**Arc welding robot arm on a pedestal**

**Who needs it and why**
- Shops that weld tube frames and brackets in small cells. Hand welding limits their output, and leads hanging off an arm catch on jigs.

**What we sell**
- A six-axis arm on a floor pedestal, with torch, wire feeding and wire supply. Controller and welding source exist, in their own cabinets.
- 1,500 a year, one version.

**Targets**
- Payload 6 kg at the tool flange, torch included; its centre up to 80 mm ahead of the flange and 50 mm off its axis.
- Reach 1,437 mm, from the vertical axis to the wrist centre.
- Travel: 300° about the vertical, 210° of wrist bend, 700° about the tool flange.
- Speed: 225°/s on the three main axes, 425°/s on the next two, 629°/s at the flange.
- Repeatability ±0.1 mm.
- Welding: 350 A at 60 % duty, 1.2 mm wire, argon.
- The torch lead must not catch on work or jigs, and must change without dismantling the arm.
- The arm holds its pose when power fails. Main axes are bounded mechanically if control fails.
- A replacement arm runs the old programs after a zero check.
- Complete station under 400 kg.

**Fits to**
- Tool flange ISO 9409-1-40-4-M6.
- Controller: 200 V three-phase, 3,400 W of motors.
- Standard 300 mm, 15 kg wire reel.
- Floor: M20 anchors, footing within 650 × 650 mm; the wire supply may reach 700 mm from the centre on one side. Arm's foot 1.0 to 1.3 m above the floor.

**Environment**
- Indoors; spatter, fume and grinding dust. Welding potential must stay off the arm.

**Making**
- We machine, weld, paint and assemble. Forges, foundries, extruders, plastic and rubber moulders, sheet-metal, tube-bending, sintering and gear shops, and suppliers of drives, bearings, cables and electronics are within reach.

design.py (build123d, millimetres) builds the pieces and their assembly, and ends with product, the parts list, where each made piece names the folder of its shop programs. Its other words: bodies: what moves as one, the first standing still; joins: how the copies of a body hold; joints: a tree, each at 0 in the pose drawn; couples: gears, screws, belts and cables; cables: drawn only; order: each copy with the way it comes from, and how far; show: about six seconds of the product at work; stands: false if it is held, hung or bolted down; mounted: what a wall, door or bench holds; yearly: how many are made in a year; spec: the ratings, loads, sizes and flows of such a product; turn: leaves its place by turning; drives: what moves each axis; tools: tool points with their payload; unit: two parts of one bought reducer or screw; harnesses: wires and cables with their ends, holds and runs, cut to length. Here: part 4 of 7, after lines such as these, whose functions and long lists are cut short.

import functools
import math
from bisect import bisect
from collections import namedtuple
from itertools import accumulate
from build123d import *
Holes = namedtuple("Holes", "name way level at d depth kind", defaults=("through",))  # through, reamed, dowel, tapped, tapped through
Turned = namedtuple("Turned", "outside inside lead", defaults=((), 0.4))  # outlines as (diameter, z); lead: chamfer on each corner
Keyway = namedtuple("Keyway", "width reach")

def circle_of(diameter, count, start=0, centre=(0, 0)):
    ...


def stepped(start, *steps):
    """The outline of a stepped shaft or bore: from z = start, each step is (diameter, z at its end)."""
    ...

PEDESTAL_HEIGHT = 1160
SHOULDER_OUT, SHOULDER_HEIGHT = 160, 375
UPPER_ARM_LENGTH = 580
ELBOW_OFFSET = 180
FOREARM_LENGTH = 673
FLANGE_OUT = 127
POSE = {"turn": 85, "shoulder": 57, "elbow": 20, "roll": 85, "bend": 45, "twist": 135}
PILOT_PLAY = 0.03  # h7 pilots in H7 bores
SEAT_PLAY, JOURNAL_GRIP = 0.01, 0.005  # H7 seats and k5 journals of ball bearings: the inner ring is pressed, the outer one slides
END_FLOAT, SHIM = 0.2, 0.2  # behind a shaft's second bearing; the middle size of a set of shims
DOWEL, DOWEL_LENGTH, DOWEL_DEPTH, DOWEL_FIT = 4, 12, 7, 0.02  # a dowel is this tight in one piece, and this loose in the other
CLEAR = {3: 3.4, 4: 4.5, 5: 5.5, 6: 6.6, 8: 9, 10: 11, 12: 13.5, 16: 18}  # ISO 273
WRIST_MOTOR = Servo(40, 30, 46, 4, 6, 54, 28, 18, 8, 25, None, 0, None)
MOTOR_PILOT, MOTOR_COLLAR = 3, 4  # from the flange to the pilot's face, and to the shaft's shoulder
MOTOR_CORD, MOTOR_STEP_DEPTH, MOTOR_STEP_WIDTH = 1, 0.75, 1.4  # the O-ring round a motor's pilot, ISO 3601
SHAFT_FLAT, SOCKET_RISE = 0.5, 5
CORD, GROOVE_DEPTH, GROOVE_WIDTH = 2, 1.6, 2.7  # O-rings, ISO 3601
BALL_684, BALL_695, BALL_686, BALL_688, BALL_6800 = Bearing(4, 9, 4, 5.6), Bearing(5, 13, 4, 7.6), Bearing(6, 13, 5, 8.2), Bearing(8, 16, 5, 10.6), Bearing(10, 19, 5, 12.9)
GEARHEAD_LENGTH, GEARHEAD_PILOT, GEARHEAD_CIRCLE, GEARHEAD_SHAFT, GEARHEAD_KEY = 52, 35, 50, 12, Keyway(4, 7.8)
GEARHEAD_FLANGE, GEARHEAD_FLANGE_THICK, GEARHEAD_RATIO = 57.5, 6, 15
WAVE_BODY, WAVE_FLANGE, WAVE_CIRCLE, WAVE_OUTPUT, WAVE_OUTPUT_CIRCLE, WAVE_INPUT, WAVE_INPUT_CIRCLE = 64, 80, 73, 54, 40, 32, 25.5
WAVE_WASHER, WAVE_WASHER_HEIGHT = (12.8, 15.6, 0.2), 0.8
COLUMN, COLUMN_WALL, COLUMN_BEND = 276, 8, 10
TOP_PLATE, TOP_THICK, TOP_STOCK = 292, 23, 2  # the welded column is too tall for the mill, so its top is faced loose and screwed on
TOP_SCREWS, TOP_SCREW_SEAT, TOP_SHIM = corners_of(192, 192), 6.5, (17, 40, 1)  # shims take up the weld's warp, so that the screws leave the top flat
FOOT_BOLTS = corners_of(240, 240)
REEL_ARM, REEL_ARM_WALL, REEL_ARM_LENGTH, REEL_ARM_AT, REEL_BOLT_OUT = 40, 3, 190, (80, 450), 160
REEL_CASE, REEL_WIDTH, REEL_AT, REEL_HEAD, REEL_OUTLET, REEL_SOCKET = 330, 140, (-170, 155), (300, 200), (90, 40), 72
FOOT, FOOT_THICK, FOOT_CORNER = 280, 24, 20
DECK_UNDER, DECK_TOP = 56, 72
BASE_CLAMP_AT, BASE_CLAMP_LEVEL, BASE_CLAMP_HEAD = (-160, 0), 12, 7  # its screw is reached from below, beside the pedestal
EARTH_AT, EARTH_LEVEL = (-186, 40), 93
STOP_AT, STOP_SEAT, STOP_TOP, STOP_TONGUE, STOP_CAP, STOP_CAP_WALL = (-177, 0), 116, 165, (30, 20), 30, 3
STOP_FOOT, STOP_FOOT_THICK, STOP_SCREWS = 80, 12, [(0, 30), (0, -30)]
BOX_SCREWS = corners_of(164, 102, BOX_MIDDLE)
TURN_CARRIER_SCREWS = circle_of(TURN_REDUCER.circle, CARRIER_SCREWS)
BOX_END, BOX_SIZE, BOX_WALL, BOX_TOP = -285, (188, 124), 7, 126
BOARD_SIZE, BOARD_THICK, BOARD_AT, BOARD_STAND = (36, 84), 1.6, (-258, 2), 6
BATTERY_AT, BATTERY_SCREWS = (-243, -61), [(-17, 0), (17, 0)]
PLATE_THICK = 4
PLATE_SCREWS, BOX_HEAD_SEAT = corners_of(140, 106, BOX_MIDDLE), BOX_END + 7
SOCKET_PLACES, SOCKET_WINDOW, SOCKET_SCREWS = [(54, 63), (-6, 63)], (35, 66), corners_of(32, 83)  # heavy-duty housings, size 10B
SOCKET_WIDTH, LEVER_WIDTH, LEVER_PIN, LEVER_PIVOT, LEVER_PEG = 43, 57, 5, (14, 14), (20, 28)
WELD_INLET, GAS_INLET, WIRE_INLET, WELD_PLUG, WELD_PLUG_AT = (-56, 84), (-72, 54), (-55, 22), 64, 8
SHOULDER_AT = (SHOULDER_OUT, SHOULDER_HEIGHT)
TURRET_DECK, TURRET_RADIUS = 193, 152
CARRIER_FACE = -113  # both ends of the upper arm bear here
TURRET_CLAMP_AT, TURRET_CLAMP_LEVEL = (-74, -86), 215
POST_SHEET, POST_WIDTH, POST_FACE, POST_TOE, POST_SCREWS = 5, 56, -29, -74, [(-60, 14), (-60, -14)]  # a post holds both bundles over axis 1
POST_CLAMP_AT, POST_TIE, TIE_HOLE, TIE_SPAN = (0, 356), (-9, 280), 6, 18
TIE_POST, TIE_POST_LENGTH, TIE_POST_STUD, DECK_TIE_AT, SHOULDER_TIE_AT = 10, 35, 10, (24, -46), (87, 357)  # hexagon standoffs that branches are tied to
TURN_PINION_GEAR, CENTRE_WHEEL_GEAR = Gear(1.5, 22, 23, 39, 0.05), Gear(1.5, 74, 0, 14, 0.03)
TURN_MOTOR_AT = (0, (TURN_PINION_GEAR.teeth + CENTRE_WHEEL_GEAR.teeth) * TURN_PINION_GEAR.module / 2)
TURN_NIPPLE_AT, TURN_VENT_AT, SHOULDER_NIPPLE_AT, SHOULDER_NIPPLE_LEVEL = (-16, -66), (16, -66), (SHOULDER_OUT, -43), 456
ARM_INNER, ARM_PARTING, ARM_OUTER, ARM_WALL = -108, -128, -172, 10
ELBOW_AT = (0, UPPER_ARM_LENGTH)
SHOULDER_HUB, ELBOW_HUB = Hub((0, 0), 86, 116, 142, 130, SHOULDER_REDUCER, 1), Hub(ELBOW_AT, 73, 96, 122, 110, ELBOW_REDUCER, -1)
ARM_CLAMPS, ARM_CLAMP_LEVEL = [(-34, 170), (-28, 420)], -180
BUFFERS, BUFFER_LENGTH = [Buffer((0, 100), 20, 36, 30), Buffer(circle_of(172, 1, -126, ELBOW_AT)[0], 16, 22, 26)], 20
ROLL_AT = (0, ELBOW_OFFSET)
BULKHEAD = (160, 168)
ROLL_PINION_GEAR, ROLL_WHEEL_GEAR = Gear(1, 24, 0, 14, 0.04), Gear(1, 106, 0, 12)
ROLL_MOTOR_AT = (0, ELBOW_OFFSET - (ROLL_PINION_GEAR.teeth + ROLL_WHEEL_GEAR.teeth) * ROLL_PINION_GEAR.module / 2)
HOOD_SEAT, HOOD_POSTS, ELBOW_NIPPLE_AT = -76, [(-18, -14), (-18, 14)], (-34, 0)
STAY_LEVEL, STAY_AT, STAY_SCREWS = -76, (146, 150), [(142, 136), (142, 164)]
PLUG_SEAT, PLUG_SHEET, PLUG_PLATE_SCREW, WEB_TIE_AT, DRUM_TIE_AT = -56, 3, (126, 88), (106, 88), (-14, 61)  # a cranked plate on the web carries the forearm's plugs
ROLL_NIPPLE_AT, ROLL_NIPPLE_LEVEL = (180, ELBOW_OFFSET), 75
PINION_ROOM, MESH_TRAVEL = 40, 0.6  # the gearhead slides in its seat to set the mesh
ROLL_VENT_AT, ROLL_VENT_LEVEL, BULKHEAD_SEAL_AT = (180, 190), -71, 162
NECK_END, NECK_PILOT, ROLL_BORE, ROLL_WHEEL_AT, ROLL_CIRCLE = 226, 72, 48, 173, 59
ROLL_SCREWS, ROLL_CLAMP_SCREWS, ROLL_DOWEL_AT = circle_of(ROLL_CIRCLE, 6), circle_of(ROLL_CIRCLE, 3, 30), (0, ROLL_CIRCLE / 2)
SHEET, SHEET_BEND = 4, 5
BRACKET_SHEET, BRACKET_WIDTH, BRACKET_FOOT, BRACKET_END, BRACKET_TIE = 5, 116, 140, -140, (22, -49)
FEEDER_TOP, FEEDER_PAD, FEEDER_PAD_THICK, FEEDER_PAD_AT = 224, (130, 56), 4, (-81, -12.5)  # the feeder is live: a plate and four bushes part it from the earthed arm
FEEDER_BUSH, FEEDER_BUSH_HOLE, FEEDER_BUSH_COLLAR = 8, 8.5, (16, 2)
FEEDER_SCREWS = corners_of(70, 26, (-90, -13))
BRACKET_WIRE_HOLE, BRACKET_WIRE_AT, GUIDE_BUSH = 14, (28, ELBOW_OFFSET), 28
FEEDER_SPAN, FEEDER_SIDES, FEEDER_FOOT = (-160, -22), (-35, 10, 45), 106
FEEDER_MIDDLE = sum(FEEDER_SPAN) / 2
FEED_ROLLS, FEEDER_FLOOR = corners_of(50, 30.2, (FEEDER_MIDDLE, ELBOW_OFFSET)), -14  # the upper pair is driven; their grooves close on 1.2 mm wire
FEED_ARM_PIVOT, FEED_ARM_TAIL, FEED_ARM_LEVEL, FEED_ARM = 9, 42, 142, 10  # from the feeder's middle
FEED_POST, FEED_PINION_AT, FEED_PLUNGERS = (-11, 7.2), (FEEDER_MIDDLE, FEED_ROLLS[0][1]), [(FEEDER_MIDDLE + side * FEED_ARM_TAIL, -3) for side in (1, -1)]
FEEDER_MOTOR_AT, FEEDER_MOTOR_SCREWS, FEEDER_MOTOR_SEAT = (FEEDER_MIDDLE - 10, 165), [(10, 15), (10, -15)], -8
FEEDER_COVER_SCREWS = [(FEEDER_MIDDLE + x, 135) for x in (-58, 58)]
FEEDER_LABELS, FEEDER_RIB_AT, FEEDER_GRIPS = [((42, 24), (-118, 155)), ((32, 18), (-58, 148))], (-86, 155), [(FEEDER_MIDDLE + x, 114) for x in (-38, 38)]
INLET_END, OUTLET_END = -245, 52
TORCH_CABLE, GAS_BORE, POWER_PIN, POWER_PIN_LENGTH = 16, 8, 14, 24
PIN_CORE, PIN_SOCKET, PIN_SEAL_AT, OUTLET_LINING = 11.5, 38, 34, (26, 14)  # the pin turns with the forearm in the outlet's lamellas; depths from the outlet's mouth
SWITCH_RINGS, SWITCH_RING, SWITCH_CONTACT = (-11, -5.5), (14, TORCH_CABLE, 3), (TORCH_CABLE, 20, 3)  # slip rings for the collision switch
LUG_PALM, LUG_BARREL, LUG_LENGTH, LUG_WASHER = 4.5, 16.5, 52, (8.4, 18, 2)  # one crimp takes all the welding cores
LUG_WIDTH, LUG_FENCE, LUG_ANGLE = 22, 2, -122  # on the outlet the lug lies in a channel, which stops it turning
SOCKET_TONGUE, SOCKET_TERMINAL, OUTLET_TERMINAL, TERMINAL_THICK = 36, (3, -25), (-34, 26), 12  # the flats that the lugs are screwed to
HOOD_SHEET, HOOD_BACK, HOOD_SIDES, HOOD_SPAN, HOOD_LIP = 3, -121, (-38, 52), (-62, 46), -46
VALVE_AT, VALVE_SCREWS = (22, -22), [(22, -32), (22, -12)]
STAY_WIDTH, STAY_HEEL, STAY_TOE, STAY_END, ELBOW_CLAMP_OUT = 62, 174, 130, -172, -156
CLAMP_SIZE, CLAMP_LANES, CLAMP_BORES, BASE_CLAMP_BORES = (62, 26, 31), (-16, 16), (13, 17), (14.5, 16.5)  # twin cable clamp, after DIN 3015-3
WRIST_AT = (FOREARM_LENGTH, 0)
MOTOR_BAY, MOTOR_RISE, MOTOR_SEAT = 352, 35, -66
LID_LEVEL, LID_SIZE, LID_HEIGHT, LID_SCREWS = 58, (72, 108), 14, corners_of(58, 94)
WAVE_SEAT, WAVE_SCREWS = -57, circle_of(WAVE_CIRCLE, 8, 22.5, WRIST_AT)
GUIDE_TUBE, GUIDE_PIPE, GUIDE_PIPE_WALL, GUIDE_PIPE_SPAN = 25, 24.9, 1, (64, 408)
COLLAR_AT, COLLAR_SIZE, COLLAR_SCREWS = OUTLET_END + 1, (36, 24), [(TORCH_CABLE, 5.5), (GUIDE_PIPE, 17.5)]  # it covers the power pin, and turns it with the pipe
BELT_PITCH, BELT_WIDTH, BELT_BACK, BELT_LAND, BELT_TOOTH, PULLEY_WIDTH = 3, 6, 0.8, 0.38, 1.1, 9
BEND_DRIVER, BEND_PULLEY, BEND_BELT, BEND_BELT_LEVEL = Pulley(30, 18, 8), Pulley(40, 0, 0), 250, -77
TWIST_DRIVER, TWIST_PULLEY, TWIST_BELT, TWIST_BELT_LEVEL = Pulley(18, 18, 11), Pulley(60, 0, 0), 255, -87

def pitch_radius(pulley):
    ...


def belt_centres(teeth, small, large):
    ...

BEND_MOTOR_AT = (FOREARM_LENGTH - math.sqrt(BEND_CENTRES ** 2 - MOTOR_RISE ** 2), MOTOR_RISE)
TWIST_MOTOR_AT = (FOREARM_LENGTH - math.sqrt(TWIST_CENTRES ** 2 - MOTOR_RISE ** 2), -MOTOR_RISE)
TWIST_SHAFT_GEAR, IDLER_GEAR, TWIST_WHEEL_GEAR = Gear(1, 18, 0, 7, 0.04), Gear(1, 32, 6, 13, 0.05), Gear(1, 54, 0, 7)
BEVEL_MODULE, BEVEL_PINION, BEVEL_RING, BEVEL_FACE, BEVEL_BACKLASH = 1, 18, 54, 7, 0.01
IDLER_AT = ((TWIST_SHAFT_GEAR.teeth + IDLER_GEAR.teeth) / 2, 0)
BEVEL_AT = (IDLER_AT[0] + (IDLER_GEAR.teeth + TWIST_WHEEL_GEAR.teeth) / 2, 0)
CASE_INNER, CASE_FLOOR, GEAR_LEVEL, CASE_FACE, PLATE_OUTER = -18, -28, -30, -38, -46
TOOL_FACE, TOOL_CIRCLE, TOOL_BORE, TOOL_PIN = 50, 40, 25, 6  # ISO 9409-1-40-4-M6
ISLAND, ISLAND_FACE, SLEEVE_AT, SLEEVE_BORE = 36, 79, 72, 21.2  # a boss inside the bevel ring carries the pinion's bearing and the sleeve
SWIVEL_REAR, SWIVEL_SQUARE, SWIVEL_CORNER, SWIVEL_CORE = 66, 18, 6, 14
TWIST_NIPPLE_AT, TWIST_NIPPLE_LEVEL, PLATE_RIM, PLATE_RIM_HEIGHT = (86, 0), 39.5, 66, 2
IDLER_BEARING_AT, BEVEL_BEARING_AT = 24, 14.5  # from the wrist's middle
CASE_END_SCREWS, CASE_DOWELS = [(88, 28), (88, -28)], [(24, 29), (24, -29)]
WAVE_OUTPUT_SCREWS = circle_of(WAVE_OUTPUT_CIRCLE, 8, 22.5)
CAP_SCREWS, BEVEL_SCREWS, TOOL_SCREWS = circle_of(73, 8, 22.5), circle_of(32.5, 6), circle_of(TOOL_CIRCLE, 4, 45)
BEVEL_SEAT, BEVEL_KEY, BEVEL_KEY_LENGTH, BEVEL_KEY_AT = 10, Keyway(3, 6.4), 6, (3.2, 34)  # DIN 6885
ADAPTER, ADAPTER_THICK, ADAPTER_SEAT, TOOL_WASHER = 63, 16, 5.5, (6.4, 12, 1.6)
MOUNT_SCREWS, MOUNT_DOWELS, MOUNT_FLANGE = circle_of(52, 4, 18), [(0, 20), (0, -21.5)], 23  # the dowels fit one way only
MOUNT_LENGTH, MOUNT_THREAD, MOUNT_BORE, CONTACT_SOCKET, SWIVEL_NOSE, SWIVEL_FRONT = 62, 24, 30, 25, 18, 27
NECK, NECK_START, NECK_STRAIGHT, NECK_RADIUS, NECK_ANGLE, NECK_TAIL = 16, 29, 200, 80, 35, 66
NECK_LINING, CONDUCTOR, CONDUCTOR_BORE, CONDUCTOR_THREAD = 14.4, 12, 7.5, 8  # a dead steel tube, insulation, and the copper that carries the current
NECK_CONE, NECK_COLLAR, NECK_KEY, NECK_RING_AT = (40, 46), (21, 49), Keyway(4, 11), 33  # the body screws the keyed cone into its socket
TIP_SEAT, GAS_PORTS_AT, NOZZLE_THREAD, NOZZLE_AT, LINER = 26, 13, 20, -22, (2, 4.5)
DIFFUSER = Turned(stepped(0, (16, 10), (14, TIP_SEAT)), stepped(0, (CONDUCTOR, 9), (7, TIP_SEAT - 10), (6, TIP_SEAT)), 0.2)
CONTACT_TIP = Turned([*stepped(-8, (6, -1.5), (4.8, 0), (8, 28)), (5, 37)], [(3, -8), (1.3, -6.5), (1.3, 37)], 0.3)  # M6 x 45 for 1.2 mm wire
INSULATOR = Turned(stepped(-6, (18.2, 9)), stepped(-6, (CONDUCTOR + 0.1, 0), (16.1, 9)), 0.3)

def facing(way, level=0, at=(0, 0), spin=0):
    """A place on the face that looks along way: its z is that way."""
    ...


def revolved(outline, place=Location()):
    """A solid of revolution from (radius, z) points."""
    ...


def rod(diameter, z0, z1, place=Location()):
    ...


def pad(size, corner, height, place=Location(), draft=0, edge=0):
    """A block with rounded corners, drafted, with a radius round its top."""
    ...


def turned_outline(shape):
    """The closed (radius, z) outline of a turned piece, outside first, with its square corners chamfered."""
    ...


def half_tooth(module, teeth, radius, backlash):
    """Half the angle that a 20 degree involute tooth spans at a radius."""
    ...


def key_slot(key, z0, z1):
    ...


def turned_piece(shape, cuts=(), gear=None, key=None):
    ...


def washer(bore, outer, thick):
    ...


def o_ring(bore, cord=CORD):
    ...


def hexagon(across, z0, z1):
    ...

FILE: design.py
def make_gearhead_case():  # the motor stands on edge, so that a driver reaches the flange's screws
    with BuildPart() as case:
        with BuildSketch():
            Circle(GEARHEAD_FLANGE / 2)
            Rectangle(44, 44, mode=Mode.INTERSECT)
            with PolarLocations(GEARHEAD_CIRCLE / 2, 4, 45):
                Circle((4 + MESH_TRAVEL) / 2, mode=Mode.SUBTRACT)
        extrude(amount=-GEARHEAD_FLANGE_THICK)
        add([rod(42, -GEARHEAD_LENGTH + 14, 0), revolved(turned_outline(Turned(stepped(-1, (GEARHEAD_PILOT - PILOT_PLAY, 10)))))])
        add(pad((WRIST_MOTOR.side, WRIST_MOTOR.side), 3.6, 14, Pos(0, 0, -GEARHEAD_LENGTH) * Rot(0, 0, 45)))
        add(revolved([(r / 2, z) for r, z in [(0, -GEARHEAD_LENGTH), *stepped(-GEARHEAD_LENGTH, (WRIST_MOTOR.pilot, -48), (17, -34), (31, -12), (17.1, 10)), (0, 10)]]), mode=Mode.SUBTRACT)
        add([rod(4, -GEARHEAD_LENGTH, 8 - GEARHEAD_LENGTH, Pos(*at)) for at in circle_of(WRIST_MOTOR.circle, 4)], mode=Mode.SUBTRACT)
    return case.part


def make_gearhead_output():
    with BuildPart() as carrier:
        add([rod(30, -26, -12.1), rod(17, -13, 12), rod(GEARHEAD_SHAFT - 0.02, 12, 25.5)])
        add(key_slot(Keyway(GEARHEAD_KEY.width, GEARHEAD_KEY.reach - 0.2), 13, 25))
        add(rod(3, 16, 25.5), mode=Mode.SUBTRACT)
    return carrier.part


def flatted_bore(diameter, flat, z0, z1):
    return rod(diameter, z0, z1).cut(pad((2, diameter), 0, z1 - z0, Pos(diameter / 2 - flat + 1, 0, z0)))


def make_gearhead_input():
    with BuildPart() as sun:
        add(rod(16, MOTOR_COLLAR - GEARHEAD_LENGTH, -26.1))
        add(flatted_bore(WRIST_MOTOR.shaft, SHAFT_FLAT, -GEARHEAD_LENGTH, -26), mode=Mode.SUBTRACT)
    return sun.part


def make_wave_housing():
    with BuildPart() as housing:
        add(revolved(turned_outline(Turned(stepped(-14, (WAVE_BODY - PILOT_PLAY, 0), (WAVE_FLANGE, 6), (WAVE_BODY, 8.5)), stepped(-14, (WAVE_INPUT + 0.2, -8.1), (44.6, 3), (WAVE_OUTPUT + 0.2, 8.5))))))
        with PolarLocations(WAVE_CIRCLE / 2, len(WAVE_SCREWS), 22.5):
            Hole(CLEAR[3] / 2)
    return housing.part


def make_wave_output():  # the output ring with its flexspline
    with BuildPart() as output:
        add(revolved(turned_outline(Turned(stepped(-7.5, (44, 3.1), (WAVE_OUTPUT - PILOT_PLAY, 12)), stepped(-7.5, (42, 3.1), (20.2, 12)), 0.3))))
        add([rod(3, 6, 12, Pos(*at)) for at in WAVE_OUTPUT_SCREWS], mode=Mode.SUBTRACT)
    return output.part


def make_wave_generator():
    with BuildPart() as generator:
        add(revolved(turned_outline(Turned(stepped(-17, (WAVE_INPUT - PILOT_PLAY, -8), (41.6, -1), (20, 9)), stepped(-17, (14, 9))))))
        add([rod(3, -17, -10, Pos(*at)) for at in circle_of(WAVE_INPUT_CIRCLE, 4)], mode=Mode.SUBTRACT)
    return generator.part


def toothed_rim(pulley):  # flanged on both sides; the belt's middle is z = 0
    r, half = pitch_radius(pulley) - BELT_LAND, PULLEY_WIDTH / 2
    with BuildPart() as rim:
        add(rod(2 * r, -half, half))
        add([rod(2.1, 1 - half, half, Pos(*at)) for at in circle_of(2 * r - 0.4, pulley.teeth, 180 / pulley.teeth)], mode=Mode.SUBTRACT)
        add([rod(2 * r + 4, side * half, side * (half - 1)) for side in (1, -1)])
    return rim.part


def set_screw_level(pulley, side):
    return side * (PULLEY_WIDTH + pulley.hub_length) / 2


def motor_pulley(pulley, side):
    with BuildPart() as wheel:
        add(toothed_rim(pulley))
        add(rod(pulley.hub, side * PULLEY_WIDTH / 2, side * (PULLEY_WIDTH / 2 + pulley.hub_length)))
        add(flatted_bore(WRIST_MOTOR.shaft, SHAFT_FLAT, -20, 20), mode=Mode.SUBTRACT)
        add(rod(3, 0, pulley.hub / 2, facing("+X", 0, (0, set_screw_level(pulley, side)))), mode=Mode.SUBTRACT)
    return wheel.part


def make_bend_pulley():
    with BuildPart() as wheel:
        add(toothed_rim(BEND_PULLEY))
        add([rod(WAVE_INPUT, -5, -3), rod(12, -5, 5), rod(BALL_688.outer + SEAT_PLAY, -0.5 - WAVE_WASHER_HEIGHT, 5)], mode=Mode.SUBTRACT)
        with Locations((0, 0, PULLEY_WIDTH / 2)):
            with PolarLocations(WAVE_INPUT_CIRCLE / 2, 4):
                CounterBoreHole(CLEAR[3] / 2, 3, 3.2)
    return wheel.part


def make_twist_pulley():
    with BuildPart() as wheel:
        add([toothed_rim(TWIST_PULLEY), rod(BALL_688.split, -5.5, 0)])
        add([rod(44, 0.5, 5), rod(BALL_688.bore, -6, -4.5), flatted_bore(BALL_688.bore, 1, -6, 5)], mode=Mode.SUBTRACT)
    return wheel.part


def toothed_belt(teeth, small, large):
    r1, r2, centres = pitch_radius(small), pitch_radius(large), belt_centres(teeth, small, large)
    a = math.asin((r1 - r2) / centres)

    def loop(out):
        top1, top2 = [(x + (r + out) * math.sin(a), (r + out) * math.cos(a)) for x, r in ((0, r1), (centres, r2))]
        low1, low2 = (top1[0], -top1[1]), (top2[0], -top2[1])
        return Wire([Edge.make_line(top1, top2), Edge.make_three_point_arc(top2, (centres + r2 + out, 0), low2), Edge.make_line(low2, low1), Edge.make_three_point_arc(low1, (-r1 - out, 0), top1)])

    line, inside = loop(0), []
    for k in range(teeth):
        for along, depth in ((-0.95, 0), (-0.45, BELT_TOOTH), (0.45, BELT_TOOTH), (0.95, 0)):
            share = (k + 0.5 + along / BELT_PITCH) / teeth
            inside.append(line @ share + (line % share).cross(Vector(0, 0, 1)) * (BELT_LAND + depth))
    with BuildPart() as belt:
        extrude(Face(loop(BELT_BACK), [Wire.make_polygon(inside)]).moved(Pos(0, 0, -BELT_WIDTH / 2)), BELT_WIDTH, dir=(0, 0, 1), clean=False)
    return belt.part


def bevel_teeth(teeth, mate):  # the cone's apex is the origin; a tooth stands on +x
    cone, r, height = math.atan2(teeth, mate), BEVEL_MODULE * teeth / 2, BEVEL_MODULE * mate / 2
    virtual, inner = r / math.cos(cone), 1 - BEVEL_FACE / math.hypot(r, height)
    flank = [(virtual + h * BEVEL_MODULE, half_tooth(BEVEL_MODULE, teeth / math.cos(cone), virtual + h * BEVEL_MODULE, BEVEL_BACKLASH)) for h in (-1.5, -0.55, 0, 0.5, 1)]
    outline = [(rho * math.cos(t) - virtual, rho * math.sin(t)) for rho, t in flank + [(rho, -t) for rho, t in flank[::-1]]]
    heel = [Vector(r + h * math.cos(cone), across, height - h * math.sin(cone)) for h, across in outline]
    tooth = Solid.make_loft([Wire.make_polygon(heel), Wire.make_polygon([p * inner for p in heel])], ruled=True)
    return [tooth.rotate(Axis.Z, 360 * k / teeth) for k in range(teeth)]


def make_bevel_pinion():  # in one with its shaft; the twist wheel is pressed on against its back
    shoulder, wheel = BEVEL_BEARING_AT + BALL_695.width, -GEAR_LEVEL
    with BuildPart() as pinion:
        add(revolved(turned_outline(Turned([*stepped(BEVEL_BEARING_AT, (BALL_695.bore + JOURNAL_GRIP, shoulder), (7, 20.3)), (11.6, 20.3), (15.8, 27.8), (15, wheel),
                                            *stepped(wheel, (BEVEL_SEAT + 0.02, wheel + TWIST_WHEEL_GEAR.z1), (8, -CASE_FACE), (BALL_686.bore + JOURNAL_GRIP, BALL_686.width - CASE_FACE))], lead=0.2))))
        add(bevel_teeth(BEVEL_PINION, BEVEL_RING))
        add(make_key().moved(facing("+X", BEVEL_KEY_AT[0], (0, BEVEL_KEY_AT[1]))), mode=Mode.SUBTRACT)
    return pinion.part


def make_bevel_ring():
    with BuildPart() as ring:
        add(revolved([(19.6, 7.5), (27.2, 10.4), (27.5, 16), (23, 16), (23, 32 - SHIM), (20, 32 - SHIM), (20, 27.7), (TOOL_BORE / 2 + 0.2, 27.7), (TOOL_BORE / 2 + 0.2, 16), (19.6, 16)]))
        add(bevel_teeth(BEVEL_RING, BEVEL_PINION))
        add([rod(CLEAR[3], 16, 28, Pos(*at)) for at in BEVEL_SCREWS], mode=Mode.SUBTRACT)
    return ring.part


def make_key():  # DIN 6885 B
    with BuildPart() as key:
        add(pad((BEVEL_KEY.width, BEVEL_KEY_LENGTH), 0, BEVEL_KEY.width))
    return key.part


def set_screw(size, length):  # ISO 4026
    with BuildPart() as screw:
        add(revolved(turned_outline(Turned(stepped(-length, (size, 0))))))
        add(hexagon(size / 2, -size / 2, 0), mode=Mode.SUBTRACT)
    return screw.part


def make_grease_nipple():  # DIN 71412 A
    with BuildPart() as nipple:
        add(revolved([(0, -5.5), (3, -5.5), (3, 3), (2.4, 4), (2.4, 5.5), (3.25, 7), (3.25, 8), (2, 10), (0, 10)]))
        add(hexagon(7, 0, 3))
    return nipple.part


def socket_plug(thread, length, head, height, key):
    with BuildPart() as plug:
        add(revolved(turned_outline(Turned(stepped(-length, (thread, 0), (head, height)), lead=1))))
        add(hexagon(key, height - 0.8 * key, height), mode=Mode.SUBTRACT)
    return plug.part


def stop_buffer(buffer):
    return socket_plug(buffer.thread, buffer.stud, buffer.head, BUFFER_LENGTH, 10)


def make_stop_cap():  # stretched over the stop block's tongue
    with BuildPart() as cap:
        add(pad(tuple(side + 2 * STOP_CAP_WALL for side in STOP_TONGUE), STOP_CAP_WALL, STOP_CAP + STOP_CAP_WALL, edge=2))
        add(pad(tuple(side - 0.4 for side in STOP_TONGUE), 0, STOP_CAP), mode=Mode.SUBTRACT)
    return cap.part


def cable_clamp(bores, nut=0):
    with BuildPart() as clamp:
        add(pad(CLAMP_SIZE[:2], 3, CLAMP_SIZE[2], edge=1.5))
        Hole(3)
        add(rod(CLEAR[6], 0, CLAMP_SIZE[2] - nut), mode=Mode.SUBTRACT)
        add([rod(bore, -CLAMP_SIZE[1], CLAMP_SIZE[1], facing("+Y", 0, (x, CLAMP_SIZE[2] / 2))) for x, bore in zip(CLAMP_LANES, bores)], mode=Mode.SUBTRACT)
    return clamp.part

def standoff(size, across, length, stud):
    with BuildPart() as post:
        add([hexagon(across, 0, length), rod(size, -stud, 0)])
        add(rod(size, length - min(length - 0.8, 2.4 * size), length), mode=Mode.SUBTRACT)
    return post.part


def make_battery():
    with BuildPart() as pack:
        add([pad((42, 16), 3, 2), pad((26, 30), 3, 34, edge=2)])
        with Locations(*BATTERY_SCREWS):
            Hole(CLEAR[3] / 2)
    return pack.part


def lever_pins(at):
    return [rod(LEVER_PIN, SOCKET_WIDTH / 2 - 1, LEVER_WIDTH / 2 - 1, facing(toward, 0, (side * at[0], at[1]))) for toward in ("+X", "-X") for side in (1, -1)]


def make_socket_lever():  # clipped on the socket's pivots, and drawn shut over the hood's pegs
    with BuildPart() as lever:
        with BuildSketch(Plane.YZ) as side:
            Polygon((10, 8), (22, 8), (46, 13), (46, 24), (31, 25), (27, 34), (16, 34), (16, 23), (10, 20), align=None)
            fillet(side.vertices(), 1.5)
            with Locations(*[(y - 5, z) for y, z in (LEVER_PIVOT, LEVER_PEG)]):
                SlotCenterToCenter(10, LEVER_PIN, mode=Mode.SUBTRACT)
        extrude(amount=LEVER_WIDTH / 2, both=True)
        add(pad((SOCKET_WIDTH + 1, 76), 3, 40), mode=Mode.SUBTRACT)
    return lever.part


def make_heavy_socket():
    with BuildPart() as socket:
        add([pad((SOCKET_WIDTH, 93), 4, 4), pad((SOCKET_WIDTH, 72), 5, 22), pad((34, 64), 3, 10, Pos(0, 0, -10)), *lever_pins(LEVER_PIVOT)])
        with Locations(*SOCKET_SCREWS):
            Hole(CLEAR[4] / 2)
        add(pad((35, 64), 3, 12, Pos(0, 0, 10)), mode=Mode.SUBTRACT)
    return socket.part


def make_heavy_plug():
    with BuildPart() as hood:
        with BuildSketch(Plane.YZ):
            Polygon((-36, 22), (36, 22), (36, 62), (0, 62), (-36, 36), align=None)
        extrude(amount=SOCKET_WIDTH / 2, both=True)
        fillet(hood.edges().filter_by_position(Axis.Z, 23, 70), 5)
        add([pad((35, 64), 3, 12, Pos(0, 0, 10)), rod(27, 30, 50, facing("+Y", 0, (0, 43))), *lever_pins(LEVER_PEG)])
    return hood.part


def panel_inlet(thread, bore, outside, inside):
    with BuildPart() as inlet:
        add([revolved(turned_outline(Turned(stepped(-inside, (thread - 3, -8), (thread, 0), (thread + 2, outside)), lead=1))), hexagon(thread + 4, 0, 6)])
        if bore:
            Hole(bore / 2)
    return inlet.part


def make_welding_socket():  # its stem ends in a flat for the lug
    flat, screw = SOCKET_TERMINAL
    with BuildPart() as socket:
        add(panel_inlet(20, 0, 30, SOCKET_TONGUE))
        add([pad((20, 24), 0, 8, facing("+X", flat, (0, screw))), rod(8, -TERMINAL_THICK, 0, facing("+X", flat, (0, screw)))], mode=Mode.SUBTRACT)
    return socket.part


def make_welding_lug():  # drawn crimped, with its insulating collar
    with BuildPart() as lug:
        add(pad((34, LUG_WIDTH), 8, LUG_PALM, Pos(6, 0)))
        add(revolved([(0, 12), (5, 12), (LUG_BARREL / 2, 20), (LUG_BARREL / 2, 40), (12, 46), (12, LUG_LENGTH), (0, LUG_LENGTH)], facing("+X", 0, (0, LUG_BARREL / 2 + 0.5))))
        Hole(LUG_WASHER[0] / 2)
    return lug.part


def make_welding_plug():  # its sleeve covers the socket's nose
    return revolved(turned_outline(Turned([(28, 0), (28, 40), (17, WELD_PLUG)], [*stepped(0, (22, 30 - WELD_PLUG_AT)), (0, 30 - WELD_PLUG_AT), (0, WELD_PLUG)], 1)))


def panel_nut(size):
    with BuildPart() as nut:
        add(hexagon(size + 4, 0, PLATE_THICK))
        Hole(size / 2)
    return nut.part


def make_clamp_nut():  # ISO 7040
    with BuildPart() as nut:
        add([hexagon(10, 0, 5.2), rod(9.4, 5.2, 7)])
        Hole(3)
    return nut.part


def make_earth_terminal():
    with BuildPart() as post:
        add([rod(6, -8, 0), hexagon(10, 0, 13), rod(8, 13, 17)])
    return post.part


def feed_post(at):  # 0.2 longer than the roll that turns on it
    shoulder, top = FEED_POST
    return revolved([(0, FEEDER_FLOOR), (7, FEEDER_FLOOR), (7, shoulder), (4.97, shoulder), (4.97, top), (2.5, top), (2.5, top - 11), (0, top - 11)], facing("+Y", 0, at))


def make_feeder_housing():
    (rear, front), (right, face, _) = FEEDER_SPAN, FEEDER_SIDES
    with BuildPart() as housing:
        add(pad((front - rear, face - right), 4, FEEDER_TOP - FEEDER_FOOT, Pos(FEEDER_MIDDLE, (right + face) / 2, FEEDER_FOOT)))
        add(pad((30, 44), 5, 42, facing("-X", rear, ROLL_AT), edge=3))  # wire straightener
        add([rod(12, -reach, 32, facing("+Z", ELBOW_OFFSET, (rear - x, 0))) for x, reach in ((10, 36), (30, 0))] + [rod(14, 0, 26, facing("+Y", 0, (rear - 24, ELBOW_OFFSET)))])
        add(pad((100, 82), 8, face - FEEDER_FLOOR, facing("+Y", FEEDER_FLOOR, (FEEDER_MIDDLE, ELBOW_OFFSET - 5))), mode=Mode.SUBTRACT)
        add([feed_post(at) for at in FEED_ROLLS[:2]] + [rod(5, FEEDER_FLOOR, face - 1, facing("+Y", 0, (FEEDER_MIDDLE + side * FEED_ARM_PIVOT, FEED_ARM_LEVEL))) for side in (1, -1)])
        add([rod(d, x0, x1, facing("+X", 0, ROLL_AT)) for d, x0, x1 in ((2, rear - 42, front), (10, rear - 42, rear - 32), (16, front - 12, front))], mode=Mode.SUBTRACT)
        add([rod(4, face - 8, face, facing("+Y", 0, at)) for at in FEEDER_COVER_SCREWS] + [rod(10, FEEDER_FOOT, FEED_ARM_LEVEL, Pos(*at)) for at in FEED_PLUNGERS], mode=Mode.SUBTRACT)
        add(rod(7, right, FEEDER_FLOOR, facing("+Y", 0, FEED_PINION_AT)), mode=Mode.SUBTRACT)
        add([rod(d, z, right - FEEDER_FLOOR, facing("-Y", right, FEEDER_MOTOR_AT) * Pos(*at)) for at in FEEDER_MOTOR_SCREWS for d, z in ((CLEAR[6], 0), (11, FEEDER_MOTOR_SEAT))], mode=Mode.SUBTRACT)
        add([rod(6, -8, 0, facing("+Z", FEEDER_TOP, at)) for at in FEEDER_SCREWS], mode=Mode.SUBTRACT)
    return housing.part


def pressure_arm(side):  # a spring plunger under its tail presses the lower roll on the wire
    middle = (FEEDER_MIDDLE + side * (FEED_ARM_PIVOT + FEED_ARM_TAIL) / 2, FEED_ARM_LEVEL)
    roll = FEED_ROLLS[3 if side > 0 else 2]
    with BuildPart() as arm:
        add(pad((FEED_ARM_TAIL - FEED_ARM_PIVOT + FEED_ARM, FEED_ARM), 3, FEED_POST[1] - FEEDER_FLOOR, facing("+Y", FEEDER_FLOOR, middle)))
        add([feed_post(roll), pad((12, roll[1] - FEED_ARM_LEVEL), 0, FEED_POST[0] - FEEDER_FLOOR - 0.3, facing("+Y", FEEDER_FLOOR, (roll[0], (roll[1] + FEED_ARM_LEVEL) / 2)))])
        add(rod(5.05, FEEDER_FLOOR, FEED_POST[1], facing("+Y", 0, (FEEDER_MIDDLE + side * FEED_ARM_PIVOT, FEED_ARM_LEVEL))), mode=Mode.SUBTRACT)
    return arm.part


def make_feed_roll():  # with its gear ring, whose teeth aren't drawn
    return revolved([(5, FEED_POST[0]), (15, FEED_POST[0]), (15, -7.5), (13, -7.5), (13, -6.5), (15, -6.5), (15, -0.75), (14.25, 0), (15, 0.75), (15, 7), (5, 7)])


def make_feed_pinion():
    with BuildPart() as pinion:
        add(rod(19.8, 0, 6))
        add(flatted_bore(6, SHAFT_FLAT, 0, 6), mode=Mode.SUBTRACT)
    return pinion.part


def make_feed_plunger():
    with BuildPart() as plunger:
        add([set_screw(10, 22), rod(4, -22, -26)])
    return plunger.part


def make_feeder_cover():
    (rear, front), (_, face, left) = FEEDER_SPAN, FEEDER_SIDES
    with BuildPart() as cover:
        with BuildSketch(Plane.YZ.offset(rear)):
            Polygon((face, FEEDER_FOOT), (left - 16, FEEDER_FOOT), (left, 124), (left, 186), (face + 10, 220), (face, 220), align=None)
        extrude(amount=front - rear)
        fillet(cover.edges().filter_by_position(Axis.Y, face + 1, left + 1), 4)
        offset(amount=-2.5, openings=cover.faces().sort_by(Axis.Y)[0])
        add([pad(size, 2, 1, facing("+Y", left - 0.6, at)) for size, at in FEEDER_LABELS], mode=Mode.SUBTRACT)  # label fields
        add(pad((4, 54), 2, 3, facing("+Y", left - 1, FEEDER_RIB_AT), edge=1))
        add([pad((20, 3), 1, 10, facing("+Y", left - 10, at), edge=0.8) for at in FEEDER_GRIPS])
        add([washer(CLEAR[4], 9, left - face - 1).moved(facing("+Y", face, at)) for at in FEEDER_COVER_SCREWS])
        add([rod(CLEAR[4], face, left, facing("+Y", 0, at)) for at in FEEDER_COVER_SCREWS], mode=Mode.SUBTRACT)
    return cover.part


def make_feeder_motor():
    with BuildPart() as motor:
        add(revolved(turned_outline(Turned(stepped(0, (70, 14), (96, 40), (44, 52)), lead=3))))
        add(flatted_bore(6, SHAFT_FLAT, FEEDER_SIDES[0] + 7.5, 6).moved(Pos(Vector(FEED_PINION_AT) - Vector(FEEDER_MOTOR_AT))))
        add([rod(6, 0, 10, Pos(*at)) for at in FEEDER_MOTOR_SCREWS], mode=Mode.SUBTRACT)
    return motor.part


def make_feeder_inlet():
    length = FEEDER_SPAN[0] - 42 - INLET_END
    return revolved(turned_outline(Turned(stepped(-8, (10, 0), (14, 16), (26, length - 6), (19, length)), stepped(-8, (2, 20), (12, length)), 1.5)))


def make_feeder_outlet():
    length = OUTLET_END - FEEDER_SPAN[1]
    groove = length - PIN_SEAL_AT - GROOVE_WIDTH / 2
    with BuildPart() as block:
        add([rod(16, -10, 0), pad((32, 32), 3, 44), revolved(turned_outline(Turned(stepped(40, (28, 48), (42, length)), lead=2)))])
        add(pad((42, 34), 4, TERMINAL_THICK + LUG_FENCE, facing("+Y", -TERMINAL_THICK / 2, (OUTLET_TERMINAL[0] + 5, OUTLET_TERMINAL[1]))))  # welding terminal
        add(pad((60, LUG_WIDTH + 0.2), 8, LUG_FENCE, facing("+Y", TERMINAL_THICK / 2, OUTLET_TERMINAL, LUG_ANGLE) * Pos(18.8, 0)), mode=Mode.SUBTRACT)
        add(rod(11, 0, 26, facing("+X", 0, (0, 26))))  # gas nipple
        add([rod(2, -10, length), rod(GAS_BORE, 22, length), rod(POWER_PIN, length - PIN_SOCKET, length), rod(POWER_PIN + 2 * GROOVE_DEPTH, groove, groove + GROOVE_WIDTH),
             rod(OUTLET_LINING[0], length - OUTLET_LINING[1], length), rod(4, 0, 26, facing("+X", 0, (0, 26))),
             rod(8, 0, TERMINAL_THICK, facing("+Y", -TERMINAL_THICK / 2, OUTLET_TERMINAL))], mode=Mode.SUBTRACT)
    return block.part


def make_outlet_lining():  # holds the two sprung switch contacts, which are wired to the feeder's plug
    with BuildPart() as lining:
        add(washer(TORCH_CABLE + 0.2, OUTLET_LINING[0] + 0.08, OUTLET_LINING[1]).moved(Pos(0, 0, -OUTLET_LINING[1])))
        add([washer(*SWITCH_CONTACT).moved(Pos(0, 0, z)) for z in SWITCH_RINGS], mode=Mode.SUBTRACT)
    return lining.part


def make_insulating_bush():
    collar, thick = FEEDER_BUSH_COLLAR
    return revolved(turned_outline(Turned(stepped(-8, (FEEDER_BUSH, 0), (collar, thick)), stepped(-8, (6.2, thick)), 0.2)))


def liner_ribs(z):
    """Three ribs keep the wire's liner in the middle of the gas bore."""
    with BuildPart() as ribs:
        with BuildSketch(Plane.XY.offset(z)):
            with PolarLocations((LINER[1] + 0.1) / 2, 3):
                Rectangle(2, 1.2, align=(Align.MIN, Align.CENTER))
        extrude(amount=2)
    return ribs.solids()


def make_power_pin():  # swaged on the torch cable, and with its jacket nowhere thicker than the cable
    with BuildPart() as pin:
        add(revolved(turned_outline(Turned(stepped(1 - PIN_SOCKET, (POWER_PIN - PILOT_PLAY, 1 - OUTLET_LINING[1]), (PIN_CORE, POWER_PIN_LENGTH))))))
        add(rod(GAS_BORE, -PIN_SOCKET, POWER_PIN_LENGTH), mode=Mode.SUBTRACT)
        add(liner_ribs(POWER_PIN_LENGTH - 2))
    return pin.part


def make_pin_jacket():  # moulded over the pin, the switch leads and their two rings
    with BuildPart() as jacket:
        add(rod(TORCH_CABLE, 1 - OUTLET_LINING[1], POWER_PIN_LENGTH))
        add([rod(PIN_CORE, -PIN_SOCKET, POWER_PIN_LENGTH), *[washer(*SWITCH_RING).moved(Pos(0, 0, z)) for z in SWITCH_RINGS]], mode=Mode.SUBTRACT)
    return jacket.part


def make_gas_valve():
    with BuildPart() as valve:
        add([pad((28, 36), 2, 22), pad((24, 30), 3, 46, edge=2)])
        add([rod(11, 0, 26, facing("+Y", 0, (x, 12))) for x in (-7, 7)])
        add([rod(4, 0, 8, Pos(y - VALVE_AT[0], z - VALVE_AT[1])) for y, z in VALVE_SCREWS], mode=Mode.SUBTRACT)
    return valve.part


def make_guide_bush():
    barb = BRACKET_SHEET + 0.3
    with BuildPart() as bush:
        add(revolved(turned_outline(Turned([*stepped(-1.5, (35, 0), (GUIDE_BUSH - 0.05, barb)), (GUIDE_BUSH + 1.4, barb), (GUIDE_BUSH - 1, 10)], stepped(-1.5, (GUIDE_PIPE + 0.3, 10))))))
        add(key_slot(Keyway(5, 20), -1.5, 10), mode=Mode.SUBTRACT)  # the slit lets it close until the pipe is in
    return bush.part


def grommet(hole, wall, bore):
    return revolved(turned_outline(Turned([*stepped(-3, (hole + 4, 0), (hole, wall)), (hole + 2, wall), (hole - 1, wall + 3)], stepped(-3, (bore, wall + 3)), 0.8)))


def make_cable_boot():  # keeps the torch cable off the pipe's edge, and lets its bend begin inside the pipe
    return revolved(turned_outline(Turned(stepped(-6, (32, 9)), [*stepped(-6, (GUIDE_PIPE - 0.4, 0), (22.6, 1.5)), (24.5, 6), (28, 9)])))


def make_torch_swivel():  # swaged on the torch cable: current, gas and wire pass it into the turning torch
    rear = SWIVEL_REAR - FLANGE_OUT
    with BuildPart() as swivel:
        add(revolved(turned_outline(Turned(stepped(rear, (SWIVEL_CORE, ADAPTER_THICK), (SWIVEL_NOSE - 0.03, SWIVEL_FRONT))))))
        add(rod(GAS_BORE, rear, SWIVEL_FRONT), mode=Mode.SUBTRACT)
        add(liner_ribs(rear))
    return swivel.part


def make_swivel_jacket():  # insulates the swivel; its square stops it turning in the wrist
    rear, shoulder = SWIVEL_REAR - FLANGE_OUT, SLEEVE_AT + 0.5 - FLANGE_OUT
    with BuildPart() as jacket:
        add(revolved(turned_outline(Turned(stepped(shoulder, (SLEEVE_BORE - 0.1, ADAPTER_THICK))))))
        add(pad((SWIVEL_SQUARE, SWIVEL_SQUARE), SWIVEL_CORNER, shoulder + 1 - rear, Pos(0, 0, rear)))
        add(rod(SWIVEL_CORE, rear, ADAPTER_THICK), mode=Mode.SUBTRACT)
    return jacket.part


def make_collision_mount():
    with BuildPart() as mount:
        add(revolved(turned_outline(Turned(stepped(ADAPTER_THICK, (ADAPTER, MOUNT_FLANGE), (42, 30), (50, 52), (42, MOUNT_LENGTH)),
                                           stepped(ADAPTER_THICK, (MOUNT_BORE, NECK_COLLAR[1]), (MOUNT_THREAD, MOUNT_LENGTH)), 0.8))))
        add([rod(d, z, MOUNT_LENGTH, Pos(*at)) for at in MOUNT_SCREWS for d, z in ((CLEAR[5], ADAPTER_THICK), (9.5, MOUNT_FLANGE))], mode=Mode.SUBTRACT)
        add([rod(DOWEL + DOWEL_FIT, ADAPTER_THICK, MOUNT_FLANGE - 1, Pos(*at)) for at in MOUNT_DOWELS], mode=Mode.SUBTRACT)
    return mount.part


def make_mount_lining():  # moulded round the contact socket, so that the mount's body is dead
    return revolved(turned_outline(Turned(stepped(ADAPTER_THICK, (MOUNT_BORE, NECK_COLLAR[1])),
                                          stepped(ADAPTER_THICK, (22, ADAPTER_THICK + 1), (CONTACT_SOCKET, NECK_CONE[1]), (23, NECK_COLLAR[1])), 0.2)))


def make_contact_socket():  # sprung lamellas bear on the swivel's nose; the neck's cone seats in its mouth
    groove, bore = NECK_RING_AT - GROOVE_WIDTH / 2, CONDUCTOR + PILOT_PLAY
    inside = stepped(ADAPTER_THICK + 1, (SWIVEL_NOSE, SWIVEL_FRONT), (GAS_BORE, NECK_START - 0.5), (bore, groove), (CONDUCTOR + 2 * GROOVE_DEPTH, groove + GROOVE_WIDTH), (bore, NECK_CONE[0]))
    with BuildPart() as socket:
        add(revolved(turned_outline(Turned(stepped(ADAPTER_THICK + 1, (CONTACT_SOCKET, NECK_CONE[1])), [*inside, (NECK_COLLAR[0], NECK_CONE[1])], 0.2))))
        add(key_slot(Keyway(NECK_KEY.width + 0.01, NECK_KEY.reach + 0.2), NECK_CONE[0], NECK_CONE[1]), mode=Mode.SUBTRACT)
    return socket.part


NECK_END_PLACE = Pos(NECK_RADIUS, 0, NECK_STRAIGHT) * Rot(0, NECK_ANGLE, 0) * Pos(-NECK_RADIUS, 0, NECK_TAIL)


def swan_neck(bore, outer, start, beyond):
    with BuildPart() as tube:
        with BuildLine(Plane.XZ) as path:
            straight = Line((0, start), (0, NECK_STRAIGHT))
            bend = JernArc(straight @ 1, (0, 1), NECK_RADIUS, -NECK_ANGLE)
            Line(bend @ 1, bend @ 1 + (bend % 1) * (NECK_TAIL + beyond))
        with BuildSketch(Plane.XY.offset(start)):
            Circle(outer / 2)
            Circle(bore / 2, mode=Mode.SUBTRACT)
        sweep(path=path.line)
    return tube.part


def make_torch_neck():  # the dead outer tube, with the nozzle's seat
    last = INSULATOR.outside[0][1]
    with BuildPart() as neck:
        add(swan_neck(NECK_LINING, NECK, NECK_COLLAR[1] + 5, NOZZLE_AT - 6))
        add(revolved([(d / 2, z) for d, z in [(NECK_LINING, NOZZLE_AT - 6), *stepped(NOZZLE_AT - 6, (25, NOZZLE_AT), (NOZZLE_THREAD, last)), (NECK_LINING, last)]], NECK_END_PLACE))
    return neck.part


def make_neck_lining():
    return swan_neck(CONDUCTOR + 0.1, NECK_LINING - 0.1, NECK_COLLAR[1], INSULATOR.outside[0][1])


def make_neck_conductor():
    (foot, top), (collar, back) = NECK_CONE, NECK_COLLAR
    with BuildPart() as conductor:
        add([revolved([(0, foot), (CONDUCTOR / 2, foot), (collar / 2, top), (collar / 2, back), (0, back)]), key_slot(NECK_KEY, foot + 0.5, back)])
        add(rod(CONDUCTOR_BORE + 1, foot, back), mode=Mode.SUBTRACT)
        add(swan_neck(CONDUCTOR_BORE, CONDUCTOR, NECK_START, CONDUCTOR_THREAD))
    return conductor.part


def make_neck_liner():  # takes the wire from the cable's liner to the contact tip
    return swan_neck(*LINER, SWIVEL_REAR - FLANGE_OUT + 1, TIP_SEAT + CONTACT_TIP.outside[0][1])


def make_diffuser():
    return turned_piece(DIFFUSER, [Holes("Gas ports", toward, 7, [(0, GAS_PORTS_AT)], 3, 14) for toward in ("+X", "+Y")])


def make_wire_reel():
    with BuildPart() as reel:
        with BuildSketch(Plane((*REEL_AT, 0))):
            with BuildLine():
                bottom = CenterArc((0, 0), REEL_CASE / 2, 78, 204)
                FilletPolyline(bottom @ 1, (REEL_HEAD[0], -REEL_HEAD[1] / 2), (REEL_HEAD[0], REEL_HEAD[1] / 2), bottom @ 0, radius=20)
            make_face()
        extrude(amount=REEL_WIDTH / 2, both=True)
        fillet(reel.faces().filter_by(Axis.Z).edges(), 12)
        add([pad((52, REEL_SOCKET), 3, 80, facing("+Y", -25)), rod(22, 0, 30, facing("+X", REEL_AT[0] + REEL_HEAD[0], REEL_OUTLET))])  # socket for the arm, wire outlet
        add(pad((REEL_ARM + 0.4, REEL_ARM), 4, 57, facing("+Y", -25)), mode=Mode.SUBTRACT)
        add([rod(CLEAR[12], -REEL_SOCKET / 2, 0), rod(12, 0, REEL_SOCKET / 2)], mode=Mode.SUBTRACT)
    return reel.part


# ================================================================ frames and places
BASE = Pos(0, 0, PEDESTAL_HEIGHT) * Rot(0, 0, 90)
TURRET = BASE * Rot(0, 0, POSE["turn"])
ARM = TURRET * Pos(SHOULDER_OUT, 0, SHOULDER_HEIGHT) * Rot(0, POSE["shoulder"], 0)
ELBOW = ARM * Pos(0, 0, UPPER_ARM_LENGTH) * Rot(0, POSE["elbow"], 0)
FOREARM = ELBOW * Pos(0, 0, ELBOW_OFFSET) * Rot(POSE["roll"], 0, 0)
WRIST = FOREARM * Pos(FOREARM_LENGTH, 0, 0) * Rot(0, POSE["bend"], 0)
FLANGE = WRIST * Rot(POSE["twist"], 0, 0)
TORCH = FLANGE * facing("+X", FLANGE_OUT)
TORCH_END = TORCH * NECK_END_PLACE


def meshing(driver, angle, follower, toward):
    """How far a gear is turned to mesh with one that stands at angle, and from which it lies toward that direction."""
    return toward + 180 - (180 - (toward - angle) * driver.teeth) / follower.teeth


def point(frame, *at):
    return [round(v, 3) for v in (frame * Pos(*at)).position]


def way(frame, *along):
    return [round(v, 6) for v in ((frame * Pos(*along)).position - frame.position).normalized()]


TURN_GEARBOX = BASE * Pos(0, 0, DECK_TOP)
TURN_CASE = TURRET * Pos(0, 0, DECK_TOP)
TURN_DRIVE = TURRET * facing("-Z", TURRET_DECK, TURN_MOTOR_AT, 180)
TURN_ROTOR = TURRET * facing("-Z", TURRET_DECK, TURN_MOTOR_AT, -meshing(CENTRE_WHEEL_GEAR, 0, TURN_PINION_GEAR, 90))
SHOULDER_GEARBOX = ARM * facing("+Y", CARRIER_FACE)
SHOULDER_CASE = TURRET * facing("+Y", CARRIER_FACE, SHOULDER_AT)
SHOULDER_DRIVE = TURRET * facing("-Y", 0, SHOULDER_AT, 180)
ELBOW_GEARBOX = ARM * facing("+Y", CARRIER_FACE, ELBOW_AT)
ELBOW_CASE = ELBOW * facing("+Y", CARRIER_FACE)
ELBOW_DRIVE = ELBOW * facing("-Y", spin=90)
GEARHEAD = ELBOW * facing("+X", BULKHEAD[0], ROLL_MOTOR_AT)
GEARHEAD_OUTPUT = GEARHEAD * Rot(0, 0, meshing(ROLL_WHEEL_GEAR, POSE["roll"], ROLL_PINION_GEAR, -90))
GEARHEAD_INPUT = GEARHEAD * Rot(0, 0, 135)
ROLL_DRIVE = GEARHEAD_INPUT * Pos(0, 0, -GEARHEAD_LENGTH)
ROLL_SOCKETS = ROLL_DRIVE * Rot(0, 0, 45)
BEND_DRIVE, TWIST_DRIVE = WRIST_DRIVES = [FOREARM * facing("-Y", MOTOR_SEAT, at) for at in (BEND_MOTOR_AT, TWIST_MOTOR_AT)]
BEND_DRIVER_PLACE, TWIST_DRIVER_PLACE = BEND_DRIVE * Pos(0, 0, MOTOR_SEAT - BEND_BELT_LEVEL), TWIST_DRIVE * Pos(0, 0, MOTOR_SEAT - TWIST_BELT_LEVEL)
WAVE = FOREARM * facing("+Y", WAVE_SEAT, WRIST_AT)
BEVEL_TURN = 180 / BEVEL_PINION - (POSE["twist"] - 180) * BEVEL_RING / BEVEL_PINION
IDLER_TURN = meshing(TWIST_WHEEL_GEAR, BEVEL_TURN, IDLER_GEAR, 180)
BEVEL_AXLE = WRIST * facing("-Y", 0, BEVEL_AT, BEVEL_TURN)
IDLER_AXLE = WRIST * facing("-Y", 0, IDLER_AT, IDLER_TURN)
TWIST_AXLE = WRIST * facing("-Y", spin=meshing(IDLER_GEAR, IDLER_TURN, TWIST_SHAFT_GEAR, 180))
IDLER_BEARINGS, BEVEL_BEARING = [IDLER_AXLE * Pos(0, 0, IDLER_BEARING_AT), IDLER_AXLE * Pos(0, 0, -CASE_FACE)], BEVEL_AXLE * Pos(0, 0, BEVEL_BEARING_AT)
PLATE_OUTSIDE = BOX_END - PLATE_THICK
SOCKETS = [BASE * facing("-X", PLATE_OUTSIDE, at) for at in SOCKET_PLACES]
EARTH = BASE * facing("+Y", EARTH_LEVEL, EARTH_AT)
BOARD = BASE * facing("+Z", BOX_TOP + BOARD_STAND, BOARD_AT)
BATTERY = BASE * facing("+Z", BOX_TOP, BATTERY_AT)
CLAMPS = [BASE * facing("+Z", BASE_CLAMP_LEVEL, BASE_CLAMP_AT, -90), TURRET * facing("+Z", TURRET_CLAMP_LEVEL, TURRET_CLAMP_AT, 180),
          *[ARM * facing("-Y", ARM_CLAMP_LEVEL, at, 180) for at in ARM_CLAMPS], ELBOW * facing("-X", STAY_HEEL - SHEET, (ELBOW_CLAMP_OUT, STAY_AT[1]), -90)]
CAPS = [ARM * facing("-Y", ARM_OUTER, hub.at) for hub in (SHOULDER_HUB, ELBOW_HUB)]
FEEDER_MOTOR = ELBOW * facing("-Y", FEEDER_SIDES[0], FEEDER_MOTOR_AT)
FEEDER_OUTLET = ELBOW * facing("+X", FEEDER_SPAN[1], ROLL_AT)
VALVE = ELBOW * facing("+X", HOOD_BACK, VALVE_AT)
LID = FOREARM * facing("+Y", LID_LEVEL, (MOTOR_BAY, 0))
REEL_POST = facing("-Y", -COLUMN / 2, REEL_ARM_AT)
REEL = REEL_POST * facing("+X", 0, (0, REEL_BOLT_OUT))
NIPPLES = [TURRET * facing("+Z", TURRET_DECK, TURN_NIPPLE_AT), TURRET * facing("+Z", SHOULDER_NIPPLE_LEVEL, SHOULDER_NIPPLE_AT),
           ELBOW * facing("-X", HOOD_SEAT, ELBOW_NIPPLE_AT), ELBOW * facing("+Y", ROLL_NIPPLE_LEVEL, ROLL_NIPPLE_AT), WRIST * facing("+Y", TWIST_NIPPLE_LEVEL, TWIST_NIPPLE_AT)]
VENTS = [TURRET * facing("+Z", TURRET_DECK, TURN_VENT_AT), ELBOW * facing("-Y", ROLL_VENT_LEVEL, ROLL_VENT_AT), WRIST * facing("+Y", CASE_INNER - 0.5)]
DOWELS = [*[WRIST * facing("+Y", CASE_FACE - DOWEL_DEPTH, at) for at in CASE_DOWELS], FOREARM * facing("+X", NECK_END - DOWEL_DEPTH, ROLL_DOWEL_AT),
          *[TORCH * Pos(*at, ADAPTER_THICK - DOWEL_DEPTH) for at in MOUNT_DOWELS]]
MOTOR_RING_PLACE = Pos(0, 0, MOTOR_STEP_DEPTH / 2)
WELDING_PLUG = BASE * facing("-X", PLATE_OUTSIDE - WELD_PLUG_AT, WELD_INLET)
WELDING_SOCKET = BASE * facing("-X", PLATE_OUTSIDE, WELD_INLET)
LUGS = [WELDING_SOCKET * facing("+X", SOCKET_TERMINAL[0], (0, SOCKET_TERMINAL[1]), -90), FEEDER_OUTLET * facing("+Y", TERMINAL_THICK / 2, OUTLET_TERMINAL, LUG_ANGLE)]
OUTLET_MOUTH, PIN_PLACE = ELBOW * facing("+X", OUTLET_END, ROLL_AT), FOREARM * facing("+X", OUTLET_END)
COLLAR = FOREARM * facing("+X", COLLAR_AT, spin=90)
POST_CLAMP = TURRET * facing("+X", POST_FACE, POST_CLAMP_AT, 180)
TIE_POSTS = [TURRET * facing("+Z", TURRET_DECK, DECK_TIE_AT), TURRET * facing("+Y", 0, SHOULDER_TIE_AT), ELBOW * facing("-Y", PLUG_SEAT - PLUG_SHEET, WEB_TIE_AT), ELBOW * facing("+Y", 0, DRUM_TIE_AT)]


def case_ring(reducer):
    return Pos(0, 0, reducer.flange[1] + 5 + GROOVE_WIDTH / 2) * o_ring(reducer.body - 2 * GROOVE_DEPTH)


def carrier_ring(reducer):
    return Pos(0, 0, GROOVE_DEPTH / 2) * o_ring(reducer.ring)


def belt_place(level, motor_at):
    return FOREARM * facing("-Y", level, motor_at, math.degrees(math.atan2(-motor_at[1], FOREARM_LENGTH - motor_at[0])))


# ---------------------------------------------------------------- socket screws, class 12.9, by joint
# All go in with thread locker, which also seals them; the metal faces round a grease chamber get liquid gasket.
SCREW_PLACES, SCREWS_ON = {}, {}


def screws(size, length, body_name, face, places=((0, 0),)):
    """Sets screws on a face, and gives the step that drives them in."""
    placed = SCREW_PLACES.setdefault((size, length), [])
    names = [f"Screw M{size}x{length}-{len(placed) + k + 1}" for k in range(len(places))]
    placed += [face(at) if callable(face) else face * Pos(*at) for at in places]
    SCREWS_ON.setdefault(body_name, []).extend(names)
    return {"put": names, "from": way(placed[-1], 0, 0, 1), "travel": length + 1}


def face_of(frame, toward, level):
    return lambda at: frame * facing(toward, level, at)


def motor_screws(motor, length, body_name, place):
    return screws(motor.screw, length, body_name, face_of(place, "-Z", -motor.flange), circle_of(motor.circle, 4, 45))


FIX = {
    "top": screws(16, 30, "frame", face_of(BASE, "+Z", TOP_SCREW_SEAT - TOP_THICK), TOP_SCREWS),
    "left foot": screws(16, 45, "frame", face_of(BASE, "+Z", FOOT_THICK + 1), FOOT_BOLTS[:2]),
    "right foot": screws(16, 45, "frame", face_of(BASE, "+Z", FOOT_THICK + 1), FOOT_BOLTS[2:]),
    "reel": screws(12, 70, "frame", REEL * facing("-Z", -REEL_SOCKET / 2)),
    "turn carrier": screws(10, 30, "frame", face_of(BASE, "-Z", DECK_UNDER), TURN_CARRIER_SCREWS),

    "stop": screws(10, 30, "frame", BASE * Pos(*STOP_AT, STOP_SEAT + STOP_FOOT_THICK), STOP_SCREWS),
    "box": screws(6, 90, "frame", face_of(BASE, "-X", BOX_HEAD_SEAT), BOX_SCREWS),
